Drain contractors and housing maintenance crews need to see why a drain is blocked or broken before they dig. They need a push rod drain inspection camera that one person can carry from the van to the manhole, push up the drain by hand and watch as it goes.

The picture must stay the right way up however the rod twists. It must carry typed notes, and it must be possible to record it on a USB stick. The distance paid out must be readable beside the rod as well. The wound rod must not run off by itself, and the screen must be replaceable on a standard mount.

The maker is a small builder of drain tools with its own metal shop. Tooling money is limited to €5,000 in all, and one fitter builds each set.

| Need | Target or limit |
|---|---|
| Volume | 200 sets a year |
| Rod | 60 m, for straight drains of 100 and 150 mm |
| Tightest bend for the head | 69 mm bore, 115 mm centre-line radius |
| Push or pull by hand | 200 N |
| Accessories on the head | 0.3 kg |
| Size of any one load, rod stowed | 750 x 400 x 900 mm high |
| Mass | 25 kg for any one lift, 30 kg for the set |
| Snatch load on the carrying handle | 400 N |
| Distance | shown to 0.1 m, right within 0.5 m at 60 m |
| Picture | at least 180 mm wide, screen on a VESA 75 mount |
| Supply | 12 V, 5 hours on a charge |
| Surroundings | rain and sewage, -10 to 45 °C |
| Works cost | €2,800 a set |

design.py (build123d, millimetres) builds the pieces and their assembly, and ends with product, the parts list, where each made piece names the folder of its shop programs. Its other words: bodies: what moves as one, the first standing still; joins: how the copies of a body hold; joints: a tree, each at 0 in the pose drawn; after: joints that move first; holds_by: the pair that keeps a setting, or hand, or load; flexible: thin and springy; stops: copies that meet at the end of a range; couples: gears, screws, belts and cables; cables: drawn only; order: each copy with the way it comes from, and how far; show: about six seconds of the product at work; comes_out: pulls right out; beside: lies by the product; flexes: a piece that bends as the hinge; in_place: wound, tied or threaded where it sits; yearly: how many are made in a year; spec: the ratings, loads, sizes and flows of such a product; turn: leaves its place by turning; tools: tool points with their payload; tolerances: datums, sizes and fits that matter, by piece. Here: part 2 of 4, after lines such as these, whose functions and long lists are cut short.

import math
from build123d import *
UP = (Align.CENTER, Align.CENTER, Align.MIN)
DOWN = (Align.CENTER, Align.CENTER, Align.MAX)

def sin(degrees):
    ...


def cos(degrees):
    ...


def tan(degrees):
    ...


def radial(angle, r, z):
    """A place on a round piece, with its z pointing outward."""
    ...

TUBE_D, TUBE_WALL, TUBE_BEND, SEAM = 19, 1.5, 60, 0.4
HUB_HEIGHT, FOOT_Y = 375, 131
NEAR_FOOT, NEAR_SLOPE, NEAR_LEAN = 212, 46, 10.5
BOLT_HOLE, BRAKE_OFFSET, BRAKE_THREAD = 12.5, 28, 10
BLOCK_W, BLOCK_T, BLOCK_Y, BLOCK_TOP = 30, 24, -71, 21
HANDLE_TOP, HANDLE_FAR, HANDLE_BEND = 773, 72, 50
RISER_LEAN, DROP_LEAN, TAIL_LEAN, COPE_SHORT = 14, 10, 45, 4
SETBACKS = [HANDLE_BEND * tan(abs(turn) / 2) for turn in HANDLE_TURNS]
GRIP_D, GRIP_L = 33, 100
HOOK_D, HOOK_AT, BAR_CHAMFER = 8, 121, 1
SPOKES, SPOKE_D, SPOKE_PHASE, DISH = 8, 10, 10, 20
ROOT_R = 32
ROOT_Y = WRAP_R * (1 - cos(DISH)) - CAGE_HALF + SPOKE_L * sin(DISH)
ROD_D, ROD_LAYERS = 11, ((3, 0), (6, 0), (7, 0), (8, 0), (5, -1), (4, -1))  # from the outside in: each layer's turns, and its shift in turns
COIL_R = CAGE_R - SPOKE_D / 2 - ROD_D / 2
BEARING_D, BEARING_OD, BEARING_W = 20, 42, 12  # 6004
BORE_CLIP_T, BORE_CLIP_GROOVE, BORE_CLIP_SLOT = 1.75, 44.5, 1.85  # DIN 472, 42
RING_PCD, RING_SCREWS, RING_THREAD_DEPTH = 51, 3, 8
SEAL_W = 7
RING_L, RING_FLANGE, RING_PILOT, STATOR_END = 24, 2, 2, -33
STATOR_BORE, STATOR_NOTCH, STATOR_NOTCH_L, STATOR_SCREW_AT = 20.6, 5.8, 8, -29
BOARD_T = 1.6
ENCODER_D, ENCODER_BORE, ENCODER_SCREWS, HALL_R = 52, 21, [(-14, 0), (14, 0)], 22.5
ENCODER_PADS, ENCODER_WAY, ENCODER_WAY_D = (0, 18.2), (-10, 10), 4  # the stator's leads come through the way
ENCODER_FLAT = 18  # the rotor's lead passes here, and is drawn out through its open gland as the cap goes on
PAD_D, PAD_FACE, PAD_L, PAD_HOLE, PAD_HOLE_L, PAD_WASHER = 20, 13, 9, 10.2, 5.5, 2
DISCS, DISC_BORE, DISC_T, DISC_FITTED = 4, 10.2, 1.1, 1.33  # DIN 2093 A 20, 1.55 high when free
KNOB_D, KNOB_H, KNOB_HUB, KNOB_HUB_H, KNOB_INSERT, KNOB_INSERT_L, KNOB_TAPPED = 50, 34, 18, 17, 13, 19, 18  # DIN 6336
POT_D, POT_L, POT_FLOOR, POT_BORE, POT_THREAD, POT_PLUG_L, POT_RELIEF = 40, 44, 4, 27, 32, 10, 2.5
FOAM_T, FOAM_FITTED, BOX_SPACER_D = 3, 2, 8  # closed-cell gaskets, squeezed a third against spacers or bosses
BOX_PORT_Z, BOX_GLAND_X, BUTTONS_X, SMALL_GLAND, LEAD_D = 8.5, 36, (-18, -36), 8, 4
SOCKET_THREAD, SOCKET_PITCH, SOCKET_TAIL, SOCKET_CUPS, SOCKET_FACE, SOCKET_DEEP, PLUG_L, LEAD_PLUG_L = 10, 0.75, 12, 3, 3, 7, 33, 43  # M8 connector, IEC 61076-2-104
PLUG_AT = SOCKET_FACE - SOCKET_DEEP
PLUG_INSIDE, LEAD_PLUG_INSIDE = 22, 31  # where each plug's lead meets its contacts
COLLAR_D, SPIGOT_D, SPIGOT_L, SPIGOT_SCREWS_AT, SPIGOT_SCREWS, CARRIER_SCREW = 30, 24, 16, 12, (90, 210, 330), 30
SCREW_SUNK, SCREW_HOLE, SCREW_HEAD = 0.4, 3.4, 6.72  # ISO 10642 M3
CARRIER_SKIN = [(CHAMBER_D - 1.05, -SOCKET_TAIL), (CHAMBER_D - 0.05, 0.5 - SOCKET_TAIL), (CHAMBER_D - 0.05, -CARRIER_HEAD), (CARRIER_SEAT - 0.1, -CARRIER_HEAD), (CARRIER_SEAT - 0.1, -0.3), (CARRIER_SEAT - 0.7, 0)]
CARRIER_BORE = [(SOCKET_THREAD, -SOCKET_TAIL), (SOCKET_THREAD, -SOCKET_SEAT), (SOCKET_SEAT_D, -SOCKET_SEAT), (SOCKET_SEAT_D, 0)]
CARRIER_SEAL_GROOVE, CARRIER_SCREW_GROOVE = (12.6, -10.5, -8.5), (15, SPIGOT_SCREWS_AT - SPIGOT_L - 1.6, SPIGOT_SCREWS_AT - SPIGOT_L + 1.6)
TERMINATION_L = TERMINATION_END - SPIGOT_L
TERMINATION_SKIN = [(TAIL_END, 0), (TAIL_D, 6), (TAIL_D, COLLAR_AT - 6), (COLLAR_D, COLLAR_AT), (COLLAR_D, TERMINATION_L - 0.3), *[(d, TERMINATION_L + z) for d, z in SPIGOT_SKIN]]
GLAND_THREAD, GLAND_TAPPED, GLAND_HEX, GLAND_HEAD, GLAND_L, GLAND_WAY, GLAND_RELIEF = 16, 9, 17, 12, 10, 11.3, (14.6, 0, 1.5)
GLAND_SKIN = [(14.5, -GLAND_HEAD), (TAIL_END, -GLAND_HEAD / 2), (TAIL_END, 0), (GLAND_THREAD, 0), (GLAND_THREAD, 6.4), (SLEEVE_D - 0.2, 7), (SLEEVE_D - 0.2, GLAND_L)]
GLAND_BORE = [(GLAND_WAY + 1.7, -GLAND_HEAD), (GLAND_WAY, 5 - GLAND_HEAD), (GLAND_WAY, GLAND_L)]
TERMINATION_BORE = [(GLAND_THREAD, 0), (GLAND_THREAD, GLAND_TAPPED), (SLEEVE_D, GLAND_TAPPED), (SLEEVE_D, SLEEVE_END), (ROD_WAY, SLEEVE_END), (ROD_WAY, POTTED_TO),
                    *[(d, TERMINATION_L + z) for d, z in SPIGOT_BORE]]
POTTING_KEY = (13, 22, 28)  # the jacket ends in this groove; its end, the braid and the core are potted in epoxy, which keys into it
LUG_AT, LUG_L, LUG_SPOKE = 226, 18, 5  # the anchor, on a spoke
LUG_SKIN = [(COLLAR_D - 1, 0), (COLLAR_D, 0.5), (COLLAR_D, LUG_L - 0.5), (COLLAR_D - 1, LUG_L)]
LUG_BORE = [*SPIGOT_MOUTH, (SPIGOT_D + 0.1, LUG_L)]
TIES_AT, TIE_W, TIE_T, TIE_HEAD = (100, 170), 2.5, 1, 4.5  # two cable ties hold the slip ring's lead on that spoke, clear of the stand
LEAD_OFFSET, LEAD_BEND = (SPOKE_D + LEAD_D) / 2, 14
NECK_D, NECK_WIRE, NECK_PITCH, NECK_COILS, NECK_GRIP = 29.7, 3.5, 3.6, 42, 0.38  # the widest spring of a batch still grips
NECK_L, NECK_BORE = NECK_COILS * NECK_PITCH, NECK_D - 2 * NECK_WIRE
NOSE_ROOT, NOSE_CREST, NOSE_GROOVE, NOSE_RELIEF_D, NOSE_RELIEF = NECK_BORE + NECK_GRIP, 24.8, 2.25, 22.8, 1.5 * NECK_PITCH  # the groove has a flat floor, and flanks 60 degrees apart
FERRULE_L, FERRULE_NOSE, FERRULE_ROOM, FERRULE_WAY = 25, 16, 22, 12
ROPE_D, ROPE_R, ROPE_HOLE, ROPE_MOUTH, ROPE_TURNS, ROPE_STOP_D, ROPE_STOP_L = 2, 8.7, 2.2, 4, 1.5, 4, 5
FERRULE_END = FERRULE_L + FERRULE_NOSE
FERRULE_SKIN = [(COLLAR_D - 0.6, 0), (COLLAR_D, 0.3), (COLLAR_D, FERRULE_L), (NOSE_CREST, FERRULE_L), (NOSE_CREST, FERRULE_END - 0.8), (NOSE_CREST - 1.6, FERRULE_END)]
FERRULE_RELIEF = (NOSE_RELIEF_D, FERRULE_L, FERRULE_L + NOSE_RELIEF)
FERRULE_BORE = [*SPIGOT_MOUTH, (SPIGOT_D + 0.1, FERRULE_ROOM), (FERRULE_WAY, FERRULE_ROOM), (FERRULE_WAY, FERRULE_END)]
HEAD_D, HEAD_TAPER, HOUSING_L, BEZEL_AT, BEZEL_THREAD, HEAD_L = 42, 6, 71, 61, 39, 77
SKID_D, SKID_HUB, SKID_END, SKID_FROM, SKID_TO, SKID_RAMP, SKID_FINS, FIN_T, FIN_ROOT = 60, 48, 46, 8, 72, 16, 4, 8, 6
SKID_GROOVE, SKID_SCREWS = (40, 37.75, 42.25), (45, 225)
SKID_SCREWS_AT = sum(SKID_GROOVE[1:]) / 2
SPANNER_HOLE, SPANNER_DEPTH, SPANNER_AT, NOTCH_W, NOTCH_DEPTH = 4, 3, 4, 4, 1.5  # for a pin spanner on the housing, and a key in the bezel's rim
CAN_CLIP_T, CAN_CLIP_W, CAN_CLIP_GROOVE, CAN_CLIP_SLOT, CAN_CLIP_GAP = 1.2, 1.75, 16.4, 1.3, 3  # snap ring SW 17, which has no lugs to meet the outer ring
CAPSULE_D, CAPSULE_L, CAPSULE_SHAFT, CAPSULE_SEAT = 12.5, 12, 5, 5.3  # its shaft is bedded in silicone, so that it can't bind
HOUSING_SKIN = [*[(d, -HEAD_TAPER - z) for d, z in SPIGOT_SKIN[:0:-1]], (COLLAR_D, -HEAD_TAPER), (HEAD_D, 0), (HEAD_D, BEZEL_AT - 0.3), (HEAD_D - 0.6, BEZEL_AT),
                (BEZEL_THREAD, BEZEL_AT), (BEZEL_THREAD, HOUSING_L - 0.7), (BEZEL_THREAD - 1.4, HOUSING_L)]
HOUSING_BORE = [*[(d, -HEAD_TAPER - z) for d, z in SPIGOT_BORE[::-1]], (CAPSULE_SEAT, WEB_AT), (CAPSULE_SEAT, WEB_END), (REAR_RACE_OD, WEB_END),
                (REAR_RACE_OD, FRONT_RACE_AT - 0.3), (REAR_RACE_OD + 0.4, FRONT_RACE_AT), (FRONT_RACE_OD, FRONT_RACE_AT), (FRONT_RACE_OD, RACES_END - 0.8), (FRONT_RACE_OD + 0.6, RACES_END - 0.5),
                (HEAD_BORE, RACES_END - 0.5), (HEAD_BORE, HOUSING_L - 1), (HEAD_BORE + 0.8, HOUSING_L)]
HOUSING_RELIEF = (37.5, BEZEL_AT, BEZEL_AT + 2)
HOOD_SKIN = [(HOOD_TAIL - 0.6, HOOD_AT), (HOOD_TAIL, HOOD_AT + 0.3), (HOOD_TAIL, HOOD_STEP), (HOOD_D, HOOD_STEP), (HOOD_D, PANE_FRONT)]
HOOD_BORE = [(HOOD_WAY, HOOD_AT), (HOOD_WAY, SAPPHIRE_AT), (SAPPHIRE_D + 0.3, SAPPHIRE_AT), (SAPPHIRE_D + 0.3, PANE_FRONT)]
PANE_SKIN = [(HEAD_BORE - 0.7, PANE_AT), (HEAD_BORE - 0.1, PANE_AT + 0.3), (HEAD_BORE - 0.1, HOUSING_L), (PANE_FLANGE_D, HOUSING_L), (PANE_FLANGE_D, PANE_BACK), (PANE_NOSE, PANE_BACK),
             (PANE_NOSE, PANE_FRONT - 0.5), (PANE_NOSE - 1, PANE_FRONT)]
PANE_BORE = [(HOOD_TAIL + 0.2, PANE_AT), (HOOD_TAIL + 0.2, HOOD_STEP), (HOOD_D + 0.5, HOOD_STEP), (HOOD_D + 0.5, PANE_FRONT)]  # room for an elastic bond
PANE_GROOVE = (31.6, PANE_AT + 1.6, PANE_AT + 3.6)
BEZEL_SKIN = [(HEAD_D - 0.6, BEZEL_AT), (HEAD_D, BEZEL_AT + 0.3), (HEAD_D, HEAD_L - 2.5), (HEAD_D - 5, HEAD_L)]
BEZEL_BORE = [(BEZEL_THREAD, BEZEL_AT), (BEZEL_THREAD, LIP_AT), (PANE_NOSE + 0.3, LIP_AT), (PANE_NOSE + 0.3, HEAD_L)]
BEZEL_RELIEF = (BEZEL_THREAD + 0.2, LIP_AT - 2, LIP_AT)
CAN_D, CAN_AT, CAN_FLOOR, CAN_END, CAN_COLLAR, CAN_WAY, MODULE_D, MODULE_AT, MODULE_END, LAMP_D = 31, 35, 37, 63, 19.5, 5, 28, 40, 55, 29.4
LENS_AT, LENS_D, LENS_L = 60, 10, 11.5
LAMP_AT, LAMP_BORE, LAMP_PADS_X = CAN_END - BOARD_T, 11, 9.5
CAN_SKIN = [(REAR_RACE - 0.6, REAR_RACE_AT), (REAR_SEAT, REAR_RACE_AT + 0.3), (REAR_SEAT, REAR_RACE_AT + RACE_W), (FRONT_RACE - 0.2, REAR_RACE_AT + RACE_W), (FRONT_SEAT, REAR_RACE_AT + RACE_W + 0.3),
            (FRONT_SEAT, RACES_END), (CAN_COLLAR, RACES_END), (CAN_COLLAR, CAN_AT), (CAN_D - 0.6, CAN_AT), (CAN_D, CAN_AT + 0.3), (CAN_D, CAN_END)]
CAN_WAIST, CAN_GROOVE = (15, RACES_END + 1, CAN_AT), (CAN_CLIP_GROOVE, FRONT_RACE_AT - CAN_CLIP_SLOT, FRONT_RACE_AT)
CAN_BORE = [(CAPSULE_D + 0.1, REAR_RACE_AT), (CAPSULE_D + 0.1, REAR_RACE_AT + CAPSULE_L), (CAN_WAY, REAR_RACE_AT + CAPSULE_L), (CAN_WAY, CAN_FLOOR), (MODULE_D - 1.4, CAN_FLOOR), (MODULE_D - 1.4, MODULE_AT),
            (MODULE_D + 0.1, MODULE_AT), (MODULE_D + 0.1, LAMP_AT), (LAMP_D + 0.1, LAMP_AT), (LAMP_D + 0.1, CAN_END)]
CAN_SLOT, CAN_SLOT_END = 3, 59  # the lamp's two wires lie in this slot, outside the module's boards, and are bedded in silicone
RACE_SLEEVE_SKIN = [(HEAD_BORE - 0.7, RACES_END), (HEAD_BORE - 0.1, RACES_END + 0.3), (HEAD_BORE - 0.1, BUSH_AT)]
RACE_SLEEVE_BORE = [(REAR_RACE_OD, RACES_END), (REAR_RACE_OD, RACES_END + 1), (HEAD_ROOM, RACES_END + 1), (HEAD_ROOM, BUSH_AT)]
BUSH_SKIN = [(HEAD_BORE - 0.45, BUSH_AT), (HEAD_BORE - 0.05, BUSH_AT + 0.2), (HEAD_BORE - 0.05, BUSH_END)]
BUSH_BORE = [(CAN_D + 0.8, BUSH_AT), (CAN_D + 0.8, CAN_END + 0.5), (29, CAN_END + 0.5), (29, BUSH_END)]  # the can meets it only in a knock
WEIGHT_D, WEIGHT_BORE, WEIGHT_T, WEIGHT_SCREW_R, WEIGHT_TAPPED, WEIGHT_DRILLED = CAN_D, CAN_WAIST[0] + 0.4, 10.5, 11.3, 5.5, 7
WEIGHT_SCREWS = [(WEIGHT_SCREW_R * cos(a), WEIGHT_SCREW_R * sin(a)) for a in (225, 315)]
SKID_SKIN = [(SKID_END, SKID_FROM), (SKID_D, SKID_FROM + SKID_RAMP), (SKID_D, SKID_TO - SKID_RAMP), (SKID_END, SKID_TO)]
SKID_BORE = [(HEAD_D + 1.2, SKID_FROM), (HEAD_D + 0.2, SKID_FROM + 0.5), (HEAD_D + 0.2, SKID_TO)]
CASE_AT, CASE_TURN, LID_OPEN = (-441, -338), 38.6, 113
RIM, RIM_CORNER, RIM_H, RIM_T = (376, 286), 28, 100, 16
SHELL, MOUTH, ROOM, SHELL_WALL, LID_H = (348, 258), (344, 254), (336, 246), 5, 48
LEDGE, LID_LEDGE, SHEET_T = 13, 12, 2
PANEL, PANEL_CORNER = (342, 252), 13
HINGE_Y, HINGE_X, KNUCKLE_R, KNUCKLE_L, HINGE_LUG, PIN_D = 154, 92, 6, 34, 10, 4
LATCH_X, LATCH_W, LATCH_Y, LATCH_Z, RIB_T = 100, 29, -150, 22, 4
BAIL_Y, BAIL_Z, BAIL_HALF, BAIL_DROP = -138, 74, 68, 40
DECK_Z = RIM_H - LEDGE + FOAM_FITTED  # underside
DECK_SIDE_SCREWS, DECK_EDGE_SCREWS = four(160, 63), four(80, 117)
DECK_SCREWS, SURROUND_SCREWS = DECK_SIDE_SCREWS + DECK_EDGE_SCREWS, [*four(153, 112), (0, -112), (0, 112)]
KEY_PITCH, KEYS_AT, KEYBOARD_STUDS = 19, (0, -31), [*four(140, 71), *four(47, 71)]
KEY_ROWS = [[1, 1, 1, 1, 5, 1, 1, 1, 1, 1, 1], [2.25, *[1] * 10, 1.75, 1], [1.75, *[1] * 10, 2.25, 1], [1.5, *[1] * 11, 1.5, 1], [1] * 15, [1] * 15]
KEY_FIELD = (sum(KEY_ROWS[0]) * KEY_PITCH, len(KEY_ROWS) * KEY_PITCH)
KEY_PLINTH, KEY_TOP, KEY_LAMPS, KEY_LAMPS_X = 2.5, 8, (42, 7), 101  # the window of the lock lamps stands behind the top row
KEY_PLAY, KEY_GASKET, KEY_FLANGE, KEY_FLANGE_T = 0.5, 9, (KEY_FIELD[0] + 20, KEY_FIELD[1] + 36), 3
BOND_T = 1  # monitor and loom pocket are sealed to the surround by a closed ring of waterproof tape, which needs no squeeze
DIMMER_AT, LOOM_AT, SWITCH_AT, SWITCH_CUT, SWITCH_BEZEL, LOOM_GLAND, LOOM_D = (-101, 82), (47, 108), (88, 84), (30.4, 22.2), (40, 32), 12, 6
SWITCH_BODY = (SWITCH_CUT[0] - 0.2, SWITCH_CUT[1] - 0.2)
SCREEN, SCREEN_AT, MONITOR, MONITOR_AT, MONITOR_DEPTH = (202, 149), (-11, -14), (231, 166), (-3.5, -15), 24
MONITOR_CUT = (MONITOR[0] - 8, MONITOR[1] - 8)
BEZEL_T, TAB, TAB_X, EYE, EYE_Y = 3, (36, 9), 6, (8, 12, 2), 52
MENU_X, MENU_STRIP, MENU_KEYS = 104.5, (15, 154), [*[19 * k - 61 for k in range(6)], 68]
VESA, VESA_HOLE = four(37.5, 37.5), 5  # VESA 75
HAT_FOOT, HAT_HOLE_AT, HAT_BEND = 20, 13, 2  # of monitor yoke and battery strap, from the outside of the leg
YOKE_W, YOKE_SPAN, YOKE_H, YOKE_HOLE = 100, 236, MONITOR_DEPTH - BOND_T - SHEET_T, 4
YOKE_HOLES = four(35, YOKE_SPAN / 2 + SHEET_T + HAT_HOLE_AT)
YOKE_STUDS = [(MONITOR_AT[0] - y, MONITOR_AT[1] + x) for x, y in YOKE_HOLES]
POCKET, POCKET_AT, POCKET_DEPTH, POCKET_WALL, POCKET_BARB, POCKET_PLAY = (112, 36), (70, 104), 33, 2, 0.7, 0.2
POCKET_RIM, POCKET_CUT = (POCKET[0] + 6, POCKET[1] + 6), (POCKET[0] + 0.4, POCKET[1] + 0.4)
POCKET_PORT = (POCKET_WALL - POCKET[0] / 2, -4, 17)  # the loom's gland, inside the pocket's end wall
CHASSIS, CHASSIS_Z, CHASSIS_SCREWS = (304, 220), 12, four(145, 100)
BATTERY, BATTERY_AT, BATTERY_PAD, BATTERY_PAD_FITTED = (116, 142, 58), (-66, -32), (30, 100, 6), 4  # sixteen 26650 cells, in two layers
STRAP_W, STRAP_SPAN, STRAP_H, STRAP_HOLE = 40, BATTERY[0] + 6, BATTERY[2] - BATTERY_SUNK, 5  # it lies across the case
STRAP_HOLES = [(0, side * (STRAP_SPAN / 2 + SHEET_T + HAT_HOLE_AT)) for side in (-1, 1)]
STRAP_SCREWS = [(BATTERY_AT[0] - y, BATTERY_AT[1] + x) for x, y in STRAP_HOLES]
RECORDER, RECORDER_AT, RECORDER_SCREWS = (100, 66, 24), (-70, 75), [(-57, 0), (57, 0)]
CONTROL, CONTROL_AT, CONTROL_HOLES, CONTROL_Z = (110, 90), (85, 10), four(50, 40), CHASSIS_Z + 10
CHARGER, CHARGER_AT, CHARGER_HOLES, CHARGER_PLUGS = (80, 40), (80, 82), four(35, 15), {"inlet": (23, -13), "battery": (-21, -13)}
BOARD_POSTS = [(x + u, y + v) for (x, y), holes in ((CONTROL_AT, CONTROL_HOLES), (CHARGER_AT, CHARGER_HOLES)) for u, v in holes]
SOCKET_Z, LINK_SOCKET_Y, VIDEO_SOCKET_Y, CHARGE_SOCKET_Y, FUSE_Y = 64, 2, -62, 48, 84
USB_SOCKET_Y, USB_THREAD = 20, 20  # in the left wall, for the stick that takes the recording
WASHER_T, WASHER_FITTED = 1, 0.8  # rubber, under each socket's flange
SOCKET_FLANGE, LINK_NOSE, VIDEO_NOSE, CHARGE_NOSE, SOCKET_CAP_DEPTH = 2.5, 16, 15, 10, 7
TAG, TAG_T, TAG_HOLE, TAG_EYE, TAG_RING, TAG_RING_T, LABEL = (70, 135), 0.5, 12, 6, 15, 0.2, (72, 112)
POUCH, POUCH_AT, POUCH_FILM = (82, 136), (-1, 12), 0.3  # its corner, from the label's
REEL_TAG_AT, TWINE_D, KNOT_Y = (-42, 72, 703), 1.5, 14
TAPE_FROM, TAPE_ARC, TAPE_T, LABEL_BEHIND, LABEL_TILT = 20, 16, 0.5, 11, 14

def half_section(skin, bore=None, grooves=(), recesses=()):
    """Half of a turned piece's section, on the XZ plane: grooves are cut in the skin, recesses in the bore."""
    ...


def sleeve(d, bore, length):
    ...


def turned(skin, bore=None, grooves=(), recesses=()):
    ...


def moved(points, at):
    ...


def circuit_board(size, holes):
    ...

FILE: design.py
def over_spigot(skin, bore, grooves=()):
    """A sleeve with three countersunk holes for a spigot's screws."""
    with BuildPart() as piece:
        revolve(half_section(skin, bore, grooves), Axis.Z)
        with Locations(*[radial(angle, COLLAR_D / 2, SPIGOT_SCREWS_AT) for angle in SPIGOT_SCREWS]):
            CounterSinkHole(SCREW_HOLE / 2, SCREW_HEAD / 2 + SCREW_SUNK, 5, 90)
    return piece.part


def make_anchor_lug():
    return over_spigot(LUG_SKIN, LUG_BORE)


def make_push_rod():
    """The wound part of the rod, turn on turn."""
    rows = [[(COIL_R - layer * ROD_D * 0.86, (k + shift - (turns - 1) / 2) * ROD_D * 0.99) for k in range(turns)] for layer, (turns, shift) in enumerate(ROD_LAYERS)]
    with BuildPart() as coil:
        with BuildSketch(Plane.XZ):
            with Locations(*[at for row in rows for at in row]):
                Circle(ROD_D / 2)
            with BuildLine():
                Polyline(*[row[0] for row in rows], *[row[-1] for row in rows[::-1]], close=True)
            make_face()
        revolve(axis=Axis.Z)
    return coil.part


def make_slip_ring_rotor():
    with BuildPart() as rotor:
        revolve(half_section([(42, -RING_L), (42, -RING_FLANGE), (RING_PCD + 5.5, -RING_FLANGE), (RING_PCD + 5.5, 0), (41.9, 0), (41.9, RING_PILOT)],
                             [(26.1, -RING_L), (26.1, RING_PILOT)]), Axis.Z)
        with PolarLocations(RING_PCD / 2, RING_SCREWS):
            Hole(1.7)
    return rotor.part


def make_slip_ring_stator():
    with BuildPart() as stator:
        revolve(half_section([(34, STATOR_END), (34, -RING_L - 0.2), (26, -RING_L - 0.2), (26, 0)], [(STATOR_BORE, STATOR_END), (STATOR_BORE, 0)]), Axis.Z)
        with Locations(*[(*at, STATOR_END) for at in ENCODER_SCREWS]):  # M2
            Cylinder(1, 5.2, align=UP, mode=Mode.SUBTRACT)
        with Locations((0, 0, STATOR_END)):
            Box(STATOR_NOTCH, 20, STATOR_NOTCH_L, align=(Align.CENTER, Align.MAX, Align.MIN), mode=Mode.SUBTRACT)
    return stator.part


def make_encoder_board():
    with BuildPart() as board:
        add(sleeve(ENCODER_D, ENCODER_BORE, BOARD_T))
        split(bisect_by=Plane.YZ.offset(ENCODER_FLAT), keep=Keep.BOTTOM)
        with Locations(*ENCODER_SCREWS):
            Hole(1.1)
        with Locations(ENCODER_WAY):
            Hole(ENCODER_WAY_D / 2)
    return board.part


# ---- Camera end

def spigot_holes(shoulder):
    """Where a spigot is tapped M3, for its three screws and for the carrier's set screw."""
    return [shoulder * radial(angle, SPIGOT_D / 2, SPIGOT_SCREWS_AT) for angle in (*SPIGOT_SCREWS, CARRIER_SCREW)]


TERMINATION_SHOULDER, HOUSING_SHOULDER = Pos(0, 0, TERMINATION_L), Location((0, 0, -HEAD_TAPER), (180, 0, 0))


def make_termination():
    with BuildPart() as termination:
        revolve(half_section(TERMINATION_SKIN, TERMINATION_BORE, recesses=[POTTING_KEY]), Axis.Z)
        with Locations(*spigot_holes(TERMINATION_SHOULDER)):
            Hole(1.5, 5)
    return termination.part


def make_gland_screw():
    with BuildPart() as screw:
        revolve(half_section(GLAND_SKIN, GLAND_BORE, [GLAND_RELIEF]), Axis.Z)
        extrude(hex_socket(GLAND_HEX), GLAND_HEAD + GLAND_L, both=True, mode=Mode.INTERSECT)
    return screw.part


def make_socket_carrier():
    return turned(CARRIER_SKIN, CARRIER_BORE, [CARRIER_SEAL_GROOVE, CARRIER_SCREW_GROOVE])


def neck_turn(inner, outer):
    """One right-hand turn at the neck's pitch, of a trapezium between two (diameter, width)."""
    with BuildPart() as turn:
        with BuildSketch(Plane.XZ):
            Polygon(*[(d / 2, side * width / 2) for (d, width), side in ((inner, -1), (outer, -1), (outer, 1), (inner, 1))], align=None)
        with BuildLine():
            Helix(NECK_PITCH, NECK_PITCH, NOSE_ROOT / 2)
        sweep(is_frenet=True)
    return turn.part


def groove_width(d):
    return NOSE_GROOVE + (d - NOSE_ROOT) * tan(30)


def make_ferrule():
    groove = neck_turn(*[(d, groove_width(d)) for d in (NOSE_RELIEF_D + 0.1, NOSE_CREST + 0.2)])
    with BuildPart() as ferrule:
        add(over_spigot(FERRULE_SKIN, FERRULE_BORE, [FERRULE_RELIEF]))
        for k in range(1, math.ceil(FERRULE_NOSE / NECK_PITCH)):
            add(Pos(0, 0, FERRULE_L + k * NECK_PITCH) * groove, mode=Mode.SUBTRACT)
        add(Pos(0, 0, FERRULE_RELIEF[2]) * sleeve(NOSE_ROOT, FERRULE_WAY, FERRULE_NOSE - NOSE_RELIEF))  # the groove's floor
        with Locations((0, ROPE_R, FERRULE_END)):  # the safety rope's stop lies behind this hole
            CounterSinkHole(ROPE_HOLE / 2, ROPE_MOUTH / 2, FERRULE_END - FERRULE_ROOM, 90)
    return ferrule.part


def make_neck_spring():
    """A plain tube, with the furrow between its end coils that a ferrule's rib runs in"""
    furrow = neck_turn(*[(d, NECK_PITCH - groove_width(d) + 0.1) for d in (NECK_BORE - 0.2, NOSE_CREST + 0.1)])
    ends = math.ceil(FERRULE_NOSE / NECK_PITCH)
    with BuildPart() as spring:
        add(sleeve(NECK_D, NECK_BORE, NECK_L))
        for k in (*range(-1, ends), *range(NECK_COILS - ends - 1, NECK_COILS)):
            add(Pos(0, 0, (k + 0.5) * NECK_PITCH) * furrow, mode=Mode.SUBTRACT)
    return spring.part


def make_head_housing():
    with BuildPart() as housing:
        revolve(half_section(HOUSING_SKIN, HOUSING_BORE, [SKID_GROOVE, HOUSING_RELIEF]), Axis.Z)
        with Locations(*spigot_holes(HOUSING_SHOULDER)):
            Hole(1.5, 5)
        with Locations(*[radial(angle, HEAD_D / 2, SPANNER_AT) for angle in (0, 180)]):
            Hole(SPANNER_HOLE / 2, SPANNER_DEPTH)
    return housing.part


def make_bezel():
    with BuildPart() as bezel:
        revolve(half_section(BEZEL_SKIN, BEZEL_BORE, recesses=[BEZEL_RELIEF]), Axis.Z)
        with Locations((0, 0, HEAD_L)):
            Box(HEAD_D, NOTCH_W, NOTCH_DEPTH, align=DOWN, mode=Mode.SUBTRACT)
    return bezel.part


def make_lens_tube():
    return turned(HOOD_SKIN, HOOD_BORE)


def make_led_window():
    return turned(PANE_SKIN, PANE_BORE, [PANE_GROOVE])


def make_can_bush():
    return turned(BUSH_SKIN, BUSH_BORE)


def make_bearing_sleeve():
    return turned(RACE_SLEEVE_SKIN, RACE_SLEEVE_BORE)


def make_camera_can():
    with BuildPart() as can:
        revolve(half_section(CAN_SKIN, CAN_BORE, [CAN_WAIST, CAN_GROOVE]), Axis.Z)
        with Locations(*[(*at, CAN_AT) for at in WEIGHT_SCREWS]):
            Cylinder(1.1, CAN_FLOOR - CAN_AT, align=UP, mode=Mode.SUBTRACT)
        with BuildSketch(Plane.XZ):
            with Locations((0, (CAN_FLOOR + CAN_SLOT_END) / 2)):
                SlotOverall(CAN_SLOT_END - CAN_FLOOR, CAN_SLOT, rotation=90)
        extrude(amount=-CAN_D, mode=Mode.SUBTRACT)
    return can.part


def make_levelling_weight():
    with BuildPart() as weight:
        with BuildSketch() as outline:
            Circle(WEIGHT_D / 2)
            Circle(WEIGHT_BORE / 2, mode=Mode.SUBTRACT)
            Rectangle(2 * WEIGHT_D, WEIGHT_D, align=(Align.CENTER, Align.MIN), mode=Mode.SUBTRACT)
            fillet(outline.vertices().group_by(Axis.Y)[-1], 1)
        extrude(amount=WEIGHT_T)
        with Locations(*[(*at, WEIGHT_T) for at in WEIGHT_SCREWS]):  # M2
            Hole(1, WEIGHT_TAPPED)
            Hole(0.8, WEIGHT_DRILLED)
    return weight.part


def make_capsule_body():
    return turned([(CAPSULE_D, 0), (CAPSULE_D, CAPSULE_L)], recesses=[(CAPSULE_SHAFT + 0.05, 0, CAPSULE_L - 1.8)])


def make_lamp_board():
    return sleeve(LAMP_D, LAMP_BORE, BOARD_T)


def make_camera_module():
    """Three round boards on a sleeve, and the lens holder."""
    return turned([(MODULE_D - 1, MODULE_AT), (MODULE_D - 1, MODULE_AT + 2), (MODULE_D, MODULE_AT + 2), (MODULE_D, MODULE_END), (16, MODULE_END), (16, LENS_AT)],
                  grooves=[(20, MODULE_AT + z, MODULE_AT + z + 4.1) for z in (3.6, 9.3)])


def skid_star():
    with BuildSketch() as star:
        Circle(SKID_HUB / 2)
        with PolarLocations(0, SKID_FINS, start_angle=180 / SKID_FINS):
            Rectangle(SKID_D / 2 + 2, FIN_T, align=(Align.MIN, Align.CENTER))
        fillet([v for v in star.vertices() if abs(math.hypot(v.X, v.Y) - SKID_HUB / 2) < 0.01 and abs(v.Y) > 1], FIN_ROOT + 0.5)
    return star.sketch


def make_skid():
    with BuildPart() as skid:
        revolve(half_section(SKID_SKIN, SKID_BORE), Axis.Z)
        extrude(skid_star(), SKID_TO, mode=Mode.INTERSECT)
        with Locations(*[radial(angle, 0, SKID_SCREWS_AT) for angle in SKID_SCREWS]):  # M4
            Cylinder(2, SKID_D, align=UP, mode=Mode.SUBTRACT)
    return skid.part

# ---- Control case

def case_shell(height, ledge):
    """Base and lid alike: the rim's face on z = 0 and the shell above it."""
    with BuildPart() as shell:
        with BuildSketch():
            RectangleRounded(*SHELL, 20)
        extrude(amount=height)
        fillet(shell.faces().sort_by(Axis.Z)[-1].edges(), 12)
        with BuildSketch():
            RectangleRounded(*RIM, RIM_CORNER)
        extrude(amount=RIM_T)
        chamfer([e for e in shell.faces().filter_by(Axis.Z).sort_by(Axis.Z)[0].outer_wire().edges()], 2)
        with BuildSketch():  # ribs that guard the latches and carry the hinges
            with Locations(*[(side * (LATCH_X + step * (LATCH_W / 2 + RIB_T / 2 + 0.5)), 0) for side in (-1, 1) for step in (-1, 1)]):
                Rectangle(RIB_T, RIM[1] - 4)
        extrude(amount=height)
        with BuildSketch(Plane.YZ):
            Polygon((RIM[1] / 2, height - 22), (RIM[1] / 2, height), (SHELL[1] / 2 - 2, height), align=None)
            mirror(about=Plane.YZ)
        extrude(amount=RIM[0], both=True, mode=Mode.SUBTRACT)
        for side in (-1, 1):  # padlock eyes
            with BuildSketch(Plane.XY.offset(0.5)):
                with Locations((side * 142, -RIM[1] / 2 - 2)):
                    RectangleRounded(40, 30, 9)
                with Locations((side * 142, -RIM[1] / 2 - 8)):
                    Circle(4, mode=Mode.SUBTRACT)
            extrude(amount=7)
        with BuildSketch():
            RectangleRounded(*MOUTH, PANEL_CORNER + 1)
        extrude(amount=ledge, mode=Mode.SUBTRACT)
        with BuildSketch():
            RectangleRounded(*ROOM, 14)
        extrude(amount=height - SHELL_WALL, mode=Mode.SUBTRACT)
    return shell.part


def rim_ring(inset, width):
    with BuildSketch() as ring:
        RectangleRounded(RIM[0] - 2 * inset, RIM[1] - 2 * inset, RIM_CORNER - inset)
        RectangleRounded(RIM[0] - 2 * (inset + width), RIM[1] - 2 * (inset + width), RIM_CORNER - inset - width, mode=Mode.SUBTRACT)
    return ring.sketch


def make_case_base():
    along, out = Vector(-cos(LID_OPEN), sin(LID_OPEN)), Vector(sin(LID_OPEN), cos(LID_OPEN))
    reach = HINGE_Y - RIM[1] / 2
    with BuildPart() as base:
        add(mirror(case_shell(RIM_H, LEDGE), Plane.XY.offset(RIM_H / 2), mode=Mode.PRIVATE))
        extrude(Pos(0, 0, RIM_H) * rim_ring(7, 2.5), 3.2)  # tongue that squeezes the lid's seal by 30%
        for x in [side * HINGE_X + step * (KNUCKLE_L + HINGE_LUG + 0.6) / 2 for side in (-1, 1) for step in (-1, 1)]:
            with BuildSketch(Plane.YZ.offset(x)):  # hinge lug, whose tail stops the lid
                with Locations((HINGE_Y, RIM_H)):
                    Circle(KNUCKLE_R)
                    Polygon((-reach - 1, -RIM_T), (6, -RIM_T), along * reach + out * RIM_T, along * reach + out * 10, (0, 0), (-reach - 1, -2), align=None)
                    Circle(PIN_D / 2, mode=Mode.SUBTRACT)
            extrude(amount=HINGE_LUG / 2, both=True)
        for side in (-1, 1):
            with BuildSketch(Plane.YZ.offset(side * (BAIL_HALF + 0.5))):  # cheeks of the handle
                with Locations((BAIL_Y, BAIL_Z + 2)):
                    Rectangle(18, 20)
            extrude(amount=side * 15)
            with Locations(Location((side * (BAIL_HALF - 16), BAIL_Y, BAIL_Z), (0, side * 90, 0))):
                Cylinder(PIN_D / 2, 40, align=UP, mode=Mode.SUBTRACT)
        with BuildSketch(Plane.XY.offset(RIM_H - LEDGE)):  # bosses with M4 inserts
            with Locations(*[(x + math.copysign(2, x), y) for x, y in DECK_SIDE_SCREWS]):
                RectangleRounded(16, 12, 5)
            with Locations(*[(x, y + math.copysign(2, y)) for x, y in DECK_EDGE_SCREWS]):
                RectangleRounded(12, 16, 5)
        extrude(amount=-12)
        with Locations(*[(*at, SHELL_WALL) for at in CHASSIS_SCREWS + STRAP_SCREWS]):
            Cylinder(6, CHASSIS_Z - SHELL_WALL, align=UP)
        with Locations(*[(*at, RIM_H - LEDGE) for at in DECK_SCREWS]):
            Cylinder(5, FOAM_FITTED, align=UP)
        with Locations(*[(*at, DECK_Z) for at in DECK_SCREWS], *[(*at, CHASSIS_Z) for at in CHASSIS_SCREWS + STRAP_SCREWS]):
            Hole(2, 10)
        for side, y, d in ((1, LINK_SOCKET_Y, 16), (1, VIDEO_SOCKET_Y, 12), (1, CHARGE_SOCKET_Y, 12), (1, FUSE_Y, 12), (-1, USB_SOCKET_Y, USB_THREAD)):
            with Locations(Location((side * SHELL[0] / 2, y, SOCKET_Z), (0, 90, 0))):
                Cylinder(d / 2 + 0.1, 16, mode=Mode.SUBTRACT)
    return base.part


def make_case_lid():
    with BuildPart() as lid:
        add(case_shell(LID_H, LID_LEDGE))
        extrude(rim_ring(6, 4.5), 6, mode=Mode.SUBTRACT)
        for side in (-1, 1):
            with BuildSketch(Plane.YZ.offset(side * HINGE_X)):
                with Locations((HINGE_Y, 0)):
                    Circle(KNUCKLE_R)
                    Polygon((0, 0), (0, KNUCKLE_R), (-12, 12), (-12, 2), align=None)
                    Circle(PIN_D / 2 + 0.1, mode=Mode.SUBTRACT)
            extrude(amount=KNUCKLE_L / 2, both=True)
            for step in (-1, 1):
                with BuildSketch(Plane.YZ.offset(side * LATCH_X + step * (LATCH_W / 2 + 0.5))):  # ears of the latch
                    with Locations((LATCH_Y, LATCH_Z)):
                        Polygon((-8, -6), (-2, -LATCH_Z + 0.5), (12, -LATCH_Z + 8), (12, 12), (-2, 8), (-8, 3), align=None)
                        Circle(PIN_D / 2, mode=Mode.SUBTRACT)
                extrude(amount=step * (RIB_T + 1))
            with BuildSketch(Plane.YZ.offset(side * LATCH_X)):  # the open latch rests on this ledge
                with Locations((LATCH_Y, LATCH_Z)):
                    Polygon((0, 6), (22, 6), (22, 10), (0, 10), (-12, 8), (-12, 6), align=None)
            extrude(amount=LATCH_W / 2 + 1, both=True)
        with BuildSketch(Plane.XY.offset(LID_LEDGE)):  # bosses with M4 inserts
            with Locations(*[(x, y + math.copysign(4, y)) for x, y in SURROUND_SCREWS]):
                RectangleRounded(12, 20, 5)
        extrude(amount=LID_H - LID_LEDGE - SHELL_WALL)
        with Locations(*[(*at, LID_LEDGE - FOAM_FITTED) for at in SURROUND_SCREWS]):
            Cylinder(5, FOAM_FITTED, align=UP)
            Cylinder(2, 10, align=UP, mode=Mode.SUBTRACT)
    return lid.part


def make_lid_seal():
    with BuildPart() as seal:
        extrude(rim_ring(6, 4.5), 4)
    return seal.part


def make_latch():
    """Drawn shut, about its pin: the hook snaps under the base's rim."""
    hook = -LATCH_Z - RIM_T
    with BuildPart() as latch:
        with BuildSketch(Plane.YZ):
            Circle(6)
            Polygon((-6, 0), (-6, hook - 4), (-9, hook - 17), (-5, hook - 18), (-1, hook - 6), (11, hook - 3), (12, hook), (6.8, hook), (2, hook + 2), (2, 0), align=None)
            Circle(PIN_D / 2 + 0.1, mode=Mode.SUBTRACT)
        extrude(amount=LATCH_W / 2, both=True)
        with Locations((0, 2, hook / 2 - 3)):  # moulded hollow
            Box(LATCH_W - 8, 9, -hook - 16, mode=Mode.SUBTRACT)
    return latch.part


def make_case_handle():
    with BuildPart() as handle:
        with BuildSketch(Plane.XZ) as outline:
            with Locations((0, 6)):
                Rectangle(2 * BAIL_HALF, BAIL_DROP + 6, align=(Align.CENTER, Align.MAX))
                Rectangle(2 * BAIL_HALF - 26, BAIL_DROP - 12, align=(Align.CENTER, Align.MAX), mode=Mode.SUBTRACT)
            fillet(outline.vertices().group_by(Axis.Y)[0], 14)
            fillet(outline.vertices().filter_by(lambda v: abs(v.Y + BAIL_DROP - 18) < 0.01), 6)
        extrude(amount=6.5, both=True)
        chamfer(handle.faces().filter_by(Axis.Y).edges(), 2.5)
        Cylinder(PIN_D / 2 + 0.1, 3 * BAIL_HALF, rotation=(0, 90, 0), mode=Mode.SUBTRACT)
    return handle.part


def make_panel_gasket():
    with BuildPart() as gasket:
        with BuildSketch():
            RectangleRounded(*PANEL, PANEL_CORNER)
            RectangleRounded(ROOM[0] - 2, ROOM[1] - 2, 13, mode=Mode.SUBTRACT)
        extrude(amount=FOAM_T)
    return gasket.part


def key_outline(margin):
    """Round the key field and its lamps' window."""
    with BuildSketch() as outline:
        RectangleRounded(KEY_FIELD[0] + 2 * margin, KEY_FIELD[1] + 2 * margin, 1 + margin)
        with Locations((KEY_LAMPS_X, KEY_FIELD[1] / 2)):
            RectangleRounded(KEY_LAMPS[0] + 2 * margin, 2 * (KEY_LAMPS[1] + margin), 1 + margin)
    return outline.sketch


def make_keyboard_gasket():
    with BuildPart() as gasket:
        with BuildSketch():
            add(key_outline(2 * KEY_PLAY + KEY_GASKET))
            add(key_outline(2 * KEY_PLAY), mode=Mode.SUBTRACT)
        extrude(amount=FOAM_T)
    return gasket.part


def make_deck():
    with BuildPart() as deck:
        with BuildSketch():
            RectangleRounded(*PANEL, PANEL_CORNER)
            with Locations(KEYS_AT):
                add(key_outline(2 * KEY_PLAY), mode=Mode.SUBTRACT)
            with Locations(SWITCH_AT):
                Rectangle(*SWITCH_CUT, mode=Mode.SUBTRACT)
            for places, d in ((DECK_SCREWS, 5), (moved(KEYBOARD_STUDS, KEYS_AT), 3), ([DIMMER_AT], 7.3), ([LOOM_AT], LOOM_GLAND + 0.3)):
                with Locations(*places):
                    Circle(d / 2, mode=Mode.SUBTRACT)
        extrude(amount=SHEET_T)
    return deck.part


def make_surround():
    with BuildPart() as surround:
        with BuildSketch() as outline:
            RectangleRounded(*PANEL, PANEL_CORNER)
            with Locations(MONITOR_AT):
                RectangleRounded(*MONITOR_CUT, 2, mode=Mode.SUBTRACT)
            with Locations(POCKET_AT):
                RectangleRounded(*POCKET_CUT, 5, mode=Mode.SUBTRACT)
            with Locations(*SURROUND_SCREWS):
                Circle(2.5, mode=Mode.SUBTRACT)
            with Locations(*YOKE_STUDS):  # flush under the paint
                Circle(1.5, mode=Mode.SUBTRACT)
        extrude(amount=SHEET_T)
    return surround.part


def bond_ring(outside, outer_corner, inside, inner_corner):
    with BuildPart() as ring:
        with BuildSketch():
            RectangleRounded(*outside, outer_corner)
            RectangleRounded(*inside, inner_corner, mode=Mode.SUBTRACT)
        extrude(amount=BOND_T)
    return ring.part


def make_monitor_seal():
    return bond_ring(MONITOR, 4, MONITOR_CUT, 2)


def make_pocket_seal():
    return bond_ring(POCKET_RIM, 8, POCKET_CUT, 5)


def make_loom_pocket():
    """Takes up the loom and the deck's gland when the lid is shut. Its rim lies on its seal, z = 0."""
    catch = BOND_T + SHEET_T + POCKET_PLAY
    with BuildPart() as pocket:
        with BuildSketch():
            RectangleRounded(*POCKET, 5)
        extrude(amount=POCKET_DEPTH)
        with BuildSketch():
            RectangleRounded(*POCKET_RIM, 8)
        extrude(amount=-POCKET_WALL)
        with BuildSketch(Plane.YZ):  # barbs that catch behind the surround
            Polygon((POCKET[1] / 2, catch), (POCKET[1] / 2 + POCKET_BARB, catch), (POCKET[1] / 2, catch + 3.5), align=None)
            mirror(about=Plane.YZ)
        extrude(amount=POCKET[0] / 4, both=True)
        with BuildSketch(Plane.XY.offset(-POCKET_WALL)):
            RectangleRounded(POCKET[0] - 2 * POCKET_WALL, POCKET[1] - 2 * POCKET_WALL, 3)
        extrude(amount=POCKET_DEPTH, mode=Mode.SUBTRACT)
        with Locations(Location(POCKET_PORT, (0, 90, 0))):
            Cylinder(LOOM_GLAND / 2 + 0.2, POCKET_WALL, align=DOWN, mode=Mode.SUBTRACT)
    return pocket.part


def make_monitor():
    """The bezel's back lies on z = 0; the body goes through the surround."""
    screen = (SCREEN_AT[0] - MONITOR_AT[0], SCREEN_AT[1] - MONITOR_AT[1])
    with BuildPart() as monitor:
        with BuildSketch():
            RectangleRounded(*MONITOR, 4)
        extrude(amount=-BEZEL_T)
        chamfer(monitor.faces().sort_by(Axis.Z)[0].edges(), 1)
        with BuildSketch():
            RectangleRounded(MONITOR_CUT[0] - 0.6, MONITOR_CUT[1] - 0.6, 3)
        extrude(amount=MONITOR_DEPTH)
        with Locations((*screen, -BEZEL_T)):
            Box(SCREEN[0] + 2.2, SCREEN[1] + 2.2, BEZEL_T, align=UP, mode=Mode.SUBTRACT)
        with BuildSketch(Plane.XY.offset(-BEZEL_T / 2)):  # raised tab under the screen
            with Locations((screen[0] + TAB_X, screen[1] + SCREEN[1] / 2 + 1)):
                RectangleRounded(*TAB, 3)
        extrude(amount=-BEZEL_T / 2 - 1)
        with BuildSketch(Plane.XY.offset(-BEZEL_T)):  # seam round the strip of keys
            with Locations((MENU_X, 0)):
                RectangleRounded(*MENU_STRIP, 3)
                RectangleRounded(MENU_STRIP[0] - 1.6, MENU_STRIP[1] - 1.6, 2.2, mode=Mode.SUBTRACT)
        extrude(amount=0.6, mode=Mode.SUBTRACT)
        with Locations(*[(MENU_X, y, -BEZEL_T) for y in MENU_KEYS]):
            Cylinder(3, 1, align=DOWN)
        with Locations((MENU_X, EYE_Y, -BEZEL_T)):  # eye of the remote control
            Box(*EYE, align=UP, mode=Mode.SUBTRACT)
        with Locations(*[(*at, MONITOR_DEPTH) for at in VESA]):
            Hole(2, 8)
    return monitor.part


def plate(length, width, thickness):
    with BuildPart() as slab:
        Box(length, width, thickness, align=UP)
    return slab.part


def hat(width, span, height):
    """A strip of sheet, folded into a bridge along y that stands on its two feet."""
    side, foot, top = (span + SHEET_T) / 2, SHEET_T / 2, height + SHEET_T / 2
    end = span / 2 + SHEET_T + HAT_FOOT
    with BuildPart() as strip:
        with BuildSketch(Plane.YZ):
            with BuildLine():
                FilletPolyline((-end, foot), (-side, foot), (-side, top), (side, top), (side, foot), (end, foot), radius=HAT_BEND + SHEET_T / 2)
            trace(line_width=SHEET_T)
        extrude(amount=width / 2, both=True)
    return strip.part


def make_monitor_yoke():
    """Carries the monitor by its back, and stands on four studs of the surround."""
    with BuildPart() as yoke:
        add(hat(YOKE_W, YOKE_SPAN, YOKE_H))
        with Locations(*VESA):
            Hole(VESA_HOLE / 2)
        with Locations(*YOKE_HOLES):
            Hole(YOKE_HOLE / 2)
    return yoke.part


def make_battery_strap():
    with BuildPart() as strap:
        add(hat(STRAP_W, STRAP_SPAN, STRAP_H))
        with Locations(*STRAP_HOLES):
            Hole(STRAP_HOLE / 2)
    return strap.part


def make_chassis():
    with BuildPart() as chassis:
        with BuildSketch():
            RectangleRounded(*CHASSIS, 6)
            with Locations(BATTERY_AT):
                Rectangle(BATTERY[0] + 0.6, BATTERY[1] + 0.6, mode=Mode.SUBTRACT)
            for places, d in ((CHASSIS_SCREWS + STRAP_SCREWS, 5), (moved(RECORDER_SCREWS, RECORDER_AT), 5.4), (BOARD_POSTS, 4.2)):
                with Locations(*places):
                    Circle(d / 2, mode=Mode.SUBTRACT)
        extrude(amount=SHEET_T)
    return chassis.part


def make_control_board():
    return circuit_board(CONTROL, CONTROL_HOLES)


def make_charger_board():
    return circuit_board(CHARGER, CHARGER_HOLES)


def make_keyboard():
    """Its flange lies a gasket's thickness under the deck, z = 0, with a stop boss at each stud; the sealed key field stands through it."""
    with BuildPart() as keyboard:
        with Locations((0, 0, -FOAM_FITTED)):
            Box(KEY_FIELD[0] + 10, KEY_FIELD[1] + 10, 12, align=DOWN)
        with BuildSketch(Plane.XY.offset(-FOAM_FITTED)):
            RectangleRounded(*KEY_FLANGE, 4)
        extrude(amount=-KEY_FLANGE_T)
        with Locations(*KEYBOARD_STUDS):
            Cylinder(3.5, FOAM_FITTED, align=DOWN)
            Hole(1.7)
        with BuildSketch(Plane.XY.offset(-FOAM_FITTED)):
            add(key_outline(KEY_PLAY))
        extrude(amount=FOAM_FITTED + KEY_PLINTH)
        with BuildSketch(Plane.XY.offset(KEY_PLINTH)):
            for row, widths in enumerate(KEY_ROWS):
                for k, width in enumerate(widths):
                    with Locations(((sum(widths[:k]) + width / 2) * KEY_PITCH - KEY_FIELD[0] / 2, (row + 0.5) * KEY_PITCH - KEY_FIELD[1] / 2)):
                        Rectangle(width * KEY_PITCH - 2, KEY_PITCH - 2)
        extrude(amount=KEY_TOP - KEY_PLINTH, taper=16)
        with Locations((KEY_LAMPS_X, (KEY_FIELD[1] + KEY_LAMPS[1]) / 2, KEY_PLINTH)):
            Box(KEY_LAMPS[0] - 2, KEY_LAMPS[1] - 2, 1.5, align=UP)
    return keyboard.part


def make_recorder():
    with BuildPart() as recorder:
        Box(*RECORDER, align=UP)
        fillet(recorder.edges().filter_by(Axis.Z), 4)
        Box(RECORDER[0] + 28, 20, 2, align=UP)
        with Locations(*RECORDER_SCREWS):
            Hole(2.5)
    return recorder.part


def make_battery():
    with BuildPart() as battery:
        Box(*BATTERY, align=UP)
        fillet(battery.edges().filter_by(Axis.X), 3)
    return battery.part


def make_main_switch():
    with BuildPart() as switch:
        with BuildSketch():
            RectangleRounded(*SWITCH_BEZEL, 3)
        extrude(amount=3)
        Box(*SWITCH_BODY, 20, align=DOWN)
        with Locations(*[(side * SWITCH_CUT[0] / 2, 0, -SHEET_T - WASHER_FITTED) for side in (-1, 1)]):  # catches
            Box(1, 10, 3, align=DOWN)
        with Locations((-6, 0, -20), (6, 0, -20)):  # tabs
            Box(0.8, 6.3, 8, align=DOWN)
    return switch.part


def make_switch_gasket():
    with BuildPart() as gasket:
        with BuildSketch():
            RectangleRounded(*SWITCH_BEZEL, 3)
            Rectangle(*SWITCH_BODY, mode=Mode.SUBTRACT)
        extrude(amount=WASHER_T)
    return gasket.part


def make_rocker():
    with BuildPart() as rocker:
        with BuildSketch(Plane.XZ):
            Polygon((-15, 0), (15, 0), (15, 6), (0, 4), (-15, 3.5), align=None)
        extrude(amount=11, both=True)
    return rocker.part


def make_dimmer():
    return turned([(16.5, -8.5), (16.5, 0), (7, 0), (7, 7)], recesses=[(6.05, -2, 7)])


def make_dimmer_knob():
    """Shaft and fluted knob."""
    with BuildPart() as knob:
        with BuildSketch(Plane.XY.offset(3)):
            Circle(10)
            with PolarLocations(10.6, 12):
                Circle(1.4, mode=Mode.SUBTRACT)
        extrude(amount=14)
        Cylinder(7, 7.5, align=UP, mode=Mode.SUBTRACT)
        with Locations((0, 0, -2)):
            Cylinder(3, 12, align=UP)
    return knob.part


def panel_socket(thread, flange, height, mouth):
    """Flange on z = 0, threaded neck behind it."""
    return turned([(thread - 3, -20), (thread - 3, -13), (thread, -13), (thread, 0), (flange, 0), (flange, SOCKET_FLANGE), (thread, SOCKET_FLANGE), (thread, height)], recesses=[(mouth, height - 6, height)] if mouth else [])


def socket_cap(outside, bore, depth):
    """The socket's mouth lies on z = 0, just clear of its floor."""
    return turned([(outside, -depth), (outside, 1.5), (outside - 2, 2.5)], recesses=[(bore, -depth, 0.5)])


def make_link_plug():
    return turned([(13, 0), (13, 5), (19, 5), (19, 17), (17, 17), (17, 38), (10, 46), (10, 54)], recesses=[(6.5, 30, 54), (10, 0, 4)])


def make_tag():
    with BuildPart() as tag:
        with BuildSketch() as outline:
            with Locations((0, TAG_HOLE)):
                Rectangle(*TAG, align=(Align.CENTER, Align.MAX))
            chamfer(outline.vertices().group_by(Axis.Y)[-1], 12)
            Circle(TAG_EYE / 2, mode=Mode.SUBTRACT)
        extrude(amount=TAG_T)
    return tag.part


def make_tag_string():
    """A turn round the grip and a loop through the tag's eye, in the tag's frame."""
    turn, loop = (GRIP_D + TWINE_D) / 2, (TAG_HOLE - TAG_EYE / 2 + TWINE_D) / 2
    grip, eye = Vector(-REEL_TAG_AT[0], HANDLE_TOP - REEL_TAG_AT[2], REEL_TAG_AT[1] - KNOT_Y), Vector(0, TAG_HOLE + TWINE_D / 2 - loop, TAG_T / 2)
    low, high = eye + (0, loop, 0), grip - Vector(cos(30), sin(30), 0) * turn
    with BuildPart() as string:
        with Locations(grip):
            Torus(turn, TWINE_D / 2)
        with Locations(Location(eye, (0, 90, 0))):
            Torus(loop, TWINE_D / 2)
        with BuildSketch(Plane(low, z_dir=high - low)):
            Circle(TWINE_D / 2 - 0.1)
        extrude(amount=(high - low).length)
    return string.part


def make_label():
    return plate(*LABEL, TAG_T)


def make_label_pouch():
    """Laminated on the label, with a clear margin; drawn open at its top."""
    with BuildPart() as pouch:
        with BuildSketch():
            with Locations(POUCH_AT):
                RectangleRounded(*POUCH, 3, align=(Align.MIN, Align.MAX))
        extrude(amount=TAG_T + 2 * POUCH_FILM)
        with Locations((0, -LABEL[1], POUCH_FILM)):
            Box(LABEL[0], POUCH[1], TAG_T, align=(Align.MIN, Align.MIN, Align.MIN), mode=Mode.SUBTRACT)
    return pouch.part


def make_label_tape():
    """Wound round the handle's first bend, with a tail that holds the label."""
    bend = Axis((0, HANDLE_BEND, 0), (0, 0, 1))
    with BuildPart() as tape:
        with BuildSketch(Plane((HANDLE_BEND * sin(TAPE_FROM), HANDLE_BEND * (1 - cos(TAPE_FROM)), 0), z_dir=(cos(TAPE_FROM), sin(TAPE_FROM), 0))):
            Circle(TUBE_D / 2 + TAPE_T)
        revolve(axis=bend, revolution_arc=TAPE_ARC)
        with Locations((HANDLE_BEND * sin(TAPE_FROM), LABEL_BEHIND, 5)):
            Box(11, TAPE_T, 20, align=(Align.MIN, Align.MAX, Align.MIN))
        with Locations(bend.position):
            Torus(HANDLE_BEND, TUBE_D / 2, mode=Mode.SUBTRACT)
    return tape.part


# ---- Standard parts

def hex_socket(size):
    with BuildSketch() as socket:
        RegularPolygon(size / 2, 6, major_radius=False)
    return socket.sketch


def cap_screw(d, length):
    head, key = {2: (3.8, 1.5), 3: (5.5, 2.5), 4: (7, 3), 12: (18, 10)}[d]
    with BuildPart() as screw:
        Cylinder(head / 2, d, align=UP)
        Cylinder(d / 2, length, align=DOWN)
        extrude(Pos(0, 0, d) * hex_socket(key), -0.55 * d, mode=Mode.SUBTRACT)
    return screw.part


def button_screw(d, length):
    head, height = 1.9 * d, 0.55 * d
    with BuildPart() as screw:
        revolve(half_section([(d, -length), (d, 0), (head, 0), (head, 0.15 * height), (0.8 * head, 0.7 * height), (0.42 * head, height)]), Axis.Z)
        extrude(Pos(0, 0, height) * hex_socket(0.63 * d), -0.6 * height, mode=Mode.SUBTRACT)
    return screw.part


def sunk_screw(length):
    with BuildPart() as screw:
        revolve(half_section([(3, -length), (3, (3 - SCREW_HEAD) / 2), (SCREW_HEAD, 0)]), Axis.Z)
        extrude(hex_socket(2), -1.1, mode=Mode.SUBTRACT)
    return screw.part


def set_screw(d, length):
    with BuildPart() as screw:
        Cylinder(d / 2, length, align=DOWN)
        extrude(hex_socket(d / 2), -d / 2, mode=Mode.SUBTRACT)
    return screw.part


def nut(d, across, height):
    with BuildPart() as hexagon:
        extrude(hex_socket(across), height)
        Hole(d / 2)
    return hexagon.part


def o_ring(bore, cord):
    with BuildPart() as ring:
        Torus((bore + cord) / 2, cord / 2)
    return ring.part


def lip_seal(outside):
    """Air side on z = 0."""
    return turned([(outside - 1, 0), (outside, 0.7), (outside, SEAL_W - 0.7), (outside - 1, SEAL_W)],
                  [(BEARING_D + 3, 0), (BEARING_D, 0.5), (BEARING_D + 3, 2), (BEARING_D, 5), (BEARING_D + 3, SEAL_W - 0.4), (BEARING_D + 5, SEAL_W - 0.4), (BEARING_D + 5, 2), (outside - 4, 2), (outside - 4, SEAL_W)])


def gland(thread, length, across, height, cable):
    """Body, dome nut, cable seal and sealing ring as one"""
    with BuildPart() as body:
        revolve(half_section([(thread, -length), (thread, 0), (across - 1, 0), (across - 1, height - 4), (across - 2, height - 1.5), (cable + 2.5, height)]), Axis.Z)
        extrude(hex_socket(across), 0.22 * height)
        extrude(Pos(0, 0, 0.32 * height) * hex_socket(across), 0.36 * height)
        Hole(cable / 2)
    return body.part


def shaft_circlip(groove, thickness, back, lug, gap, eye):
    """DIN 471, sprung into its groove."""
    inner = groove / 2
    with BuildPart() as ring:
        with BuildSketch():
            with Locations((0, 0.2 * back)):
                Circle(inner + 0.8 * back)
            with Locations((0, 0.8 - inner - lug / 2)):
                RectangleRounded(gap + 4 * eye, lug + 0.6, 1)
            Circle(inner, mode=Mode.SUBTRACT)
            Rectangle(gap, 2 * inner, align=(Align.CENTER, Align.MAX), mode=Mode.SUBTRACT)
            with Locations(*[(side * (gap / 2 + eye), 0.6 - inner - lug / 2) for side in (-1, 1)]):
                Circle(eye / 2, mode=Mode.SUBTRACT)
        extrude(amount=thickness)
    return ring.part


def make_bore_circlip():
    outer = BORE_CLIP_GROOVE / 2
    with BuildPart() as ring:
        with BuildSketch():
            Circle(outer)
            with Locations((0, -0.8)):
                Circle(outer - 3.3, mode=Mode.SUBTRACT)
            with Locations((0, 4 - outer)):
                RectangleRounded(17, 4.6, 1)
            Rectangle(7.1, 2 * outer, align=(Align.CENTER, Align.MAX), mode=Mode.SUBTRACT)
            with Locations((-6, 4 - outer), (6, 4 - outer)):
                Circle(1.25, mode=Mode.SUBTRACT)
        extrude(amount=BORE_CLIP_T)
    return ring.part


def make_can_snap_ring():
    with BuildPart() as ring:
        with BuildSketch():
            Circle(CAN_CLIP_GROOVE / 2 + CAN_CLIP_W)
            Circle(CAN_CLIP_GROOVE / 2, mode=Mode.SUBTRACT)
            Rectangle(CAN_CLIP_GAP, CAN_CLIP_GROOVE, align=(Align.CENTER, Align.MIN), mode=Mode.SUBTRACT)
        extrude(amount=CAN_CLIP_T)
    return ring.part


def tie_loop(grow):
    """What a strap encloses round spoke and lead, grown by so much."""
    spoke, lead = SPOKE_D / 2 + grow, LEAD_D / 2 + grow
    down = (spoke - lead) / LEAD_OFFSET
    out = math.sqrt(1 - down ** 2)
    with BuildSketch() as loop:
        Circle(spoke)
        with Locations((0, -LEAD_OFFSET)):
            Circle(lead)
        Polygon(*[(side * r * out, y - r * down) for side, r, y in ((-1, spoke, 0), (-1, lead, -LEAD_OFFSET), (1, lead, -LEAD_OFFSET), (1, spoke, 0))], align=None)
    return loop.sketch


def make_lead_tie():
    """Drawn tight round spoke and lead, with its tail cut off."""
    outside, inside = tie_loop(TIE_T), tie_loop(0)
    with BuildPart() as tie:
        with BuildSketch():
            add(outside)
            add(inside, mode=Mode.SUBTRACT)
        extrude(amount=TIE_W / 2, both=True)
        with Locations((SPOKE_D / 2, 0)):
            Box(TIE_HEAD, TIE_HEAD, TIE_HEAD, align=(Align.MIN, Align.CENTER, Align.CENTER))
    return tie.part


def make_brake_knob():
    """The hub's face lies on z = 0."""
    with BuildPart() as knob:
        with BuildSketch(Plane.XY.offset(KNOB_HUB_H)) as star:
            Circle(KNOB_D / 2)
            with PolarLocations(KNOB_D * 0.56, 7):
                Circle(KNOB_D * 0.15, mode=Mode.SUBTRACT)
            fillet(star.vertices(), KNOB_D * 0.06)
        extrude(amount=KNOB_H - KNOB_HUB_H)
        chamfer(knob.faces().sort_by(Axis.Z)[-1].edges(), 2)
        Cylinder(KNOB_HUB / 2, KNOB_HUB_H, align=UP)
        Cylinder(KNOB_INSERT / 2, KNOB_INSERT_L, align=UP, mode=Mode.SUBTRACT)
    return knob.part


def make_knob_bush():
    return turned([(KNOB_INSERT, 0), (KNOB_INSERT, KNOB_INSERT_L)], recesses=[(BRAKE_THREAD, 0, KNOB_TAPPED)])


def make_disc_spring():
    """Drawn as squeezed, its outer edge on z = 0."""
    return turned([(PAD_D, 0), (PAD_D, DISC_T)], [(DISC_BORE, DISC_FITTED - DISC_T), (DISC_BORE, DISC_FITTED)])


def make_pot_plug():
    with BuildPart() as plug:
        revolve(half_section([(POT_THREAD, -POT_PLUG_L), (POT_THREAD, 0), (POT_D - 2, 0), (POT_D - 2, 2), (POT_D - 6, 4)]), Axis.Z)
        with Locations((0, 0, 4)):
            Box(22, 3, 2.5, align=DOWN, mode=Mode.SUBTRACT)
    return plug.part


def make_bulkhead():
    """Front-mounted M8 socket: the flange's seat on z = 0, its solder cups behind the thread."""
    with BuildPart() as socket:
        revolve(half_section([(5.4, -SOCKET_TAIL - SOCKET_CUPS), (5.4, -SOCKET_TAIL), (SOCKET_THREAD, -SOCKET_TAIL), (SOCKET_THREAD, 0), (13, 0), (13, SOCKET_FACE)], recesses=[(8, PLUG_AT, SOCKET_FACE)]), Axis.Z)
        with Locations(*[(side * 7, 0, 1) for side in (-1, 1)]):  # spanner flats
            Box(2, 13, SOCKET_FACE, align=UP, mode=Mode.SUBTRACT)
    return socket.part


def make_cord_plug():
    return turned([(8, 0), (8, SOCKET_DEEP), (10, SOCKET_DEEP), (10, 15), (9.5, 15), (9.5, 27), (6.5, PLUG_L)], recesses=[(LEAD_D, PLUG_INSIDE, PLUG_L)])


def make_lead_plug():
    return turned([(8, 0), (8, SOCKET_DEEP), (10, SOCKET_DEEP), (10, 11), (12.5, 11), (12.5, 33), (11, 33), (11, LEAD_PLUG_L)], recesses=[(LEAD_D, LEAD_PLUG_INSIDE, LEAD_PLUG_L)])


def make_zero_button():
    return turned([(6, -12), (6, -6), (8, -6), (8, 0), (11, 0), (11, 2.5), (6.5, 2.5), (6.5, 5)])


# ---- Places

def spot(place, x=0, y=0, z=0):
    return tuple((place * Pos(x, y, z)).position)


def way(place, x=0, y=0, z=0):
    return tuple((place * Pos(x, y, z)).position - place.position)


FLIP = Rot(180, 0, 0)
NEAR = Location((0, -FOOT_Y, TUBE_D / 2), (90 - NEAR_LEAN, 0, 0))
FAR = Location((0, FOOT_Y, TUBE_D / 2), (90, 0, 0))
HANDLE = Plane((0, BLOCK_Y, HUB_HEIGHT + BLOCK_TOP), x_dir=(0, -sin(RISER_LEAN), cos(RISER_LEAN)), z_dir=(-1, 0, 0)).location
GRIP = Plane((0, HANDLE_FAR - SETBACKS[1] - GRIP_L, HANDLE_TOP), x_dir=(0, 1, 0), z_dir=(-1, 0, 0)).location
HOOK = HANDLE * Location((HOOK_AT, -TUBE_D / 2, 0), (0, 0, -90))
AXLE = Location((0, 0, HUB_HEIGHT), (-90, 0, 0))
CAGE = AXLE * Rot(0, 0, -SPOKE_PHASE)
SPOKE = Plane((ROOT_R, 0, ROOT_Y), x_dir=(cos(DISH), 0, -sin(DISH)), z_dir=(0, -1, 0)).location
LUG_ARM = CAGE * Rot(0, 0, 180) * SPOKE
LUG = LUG_ARM * Pos(LUG_AT, -(COLLAR_D + SPOKE_D) / 2, LUG_SPOKE) * FLIP
ANCHOR = LUG * Pos(0, 0, -TERMINATION_L)
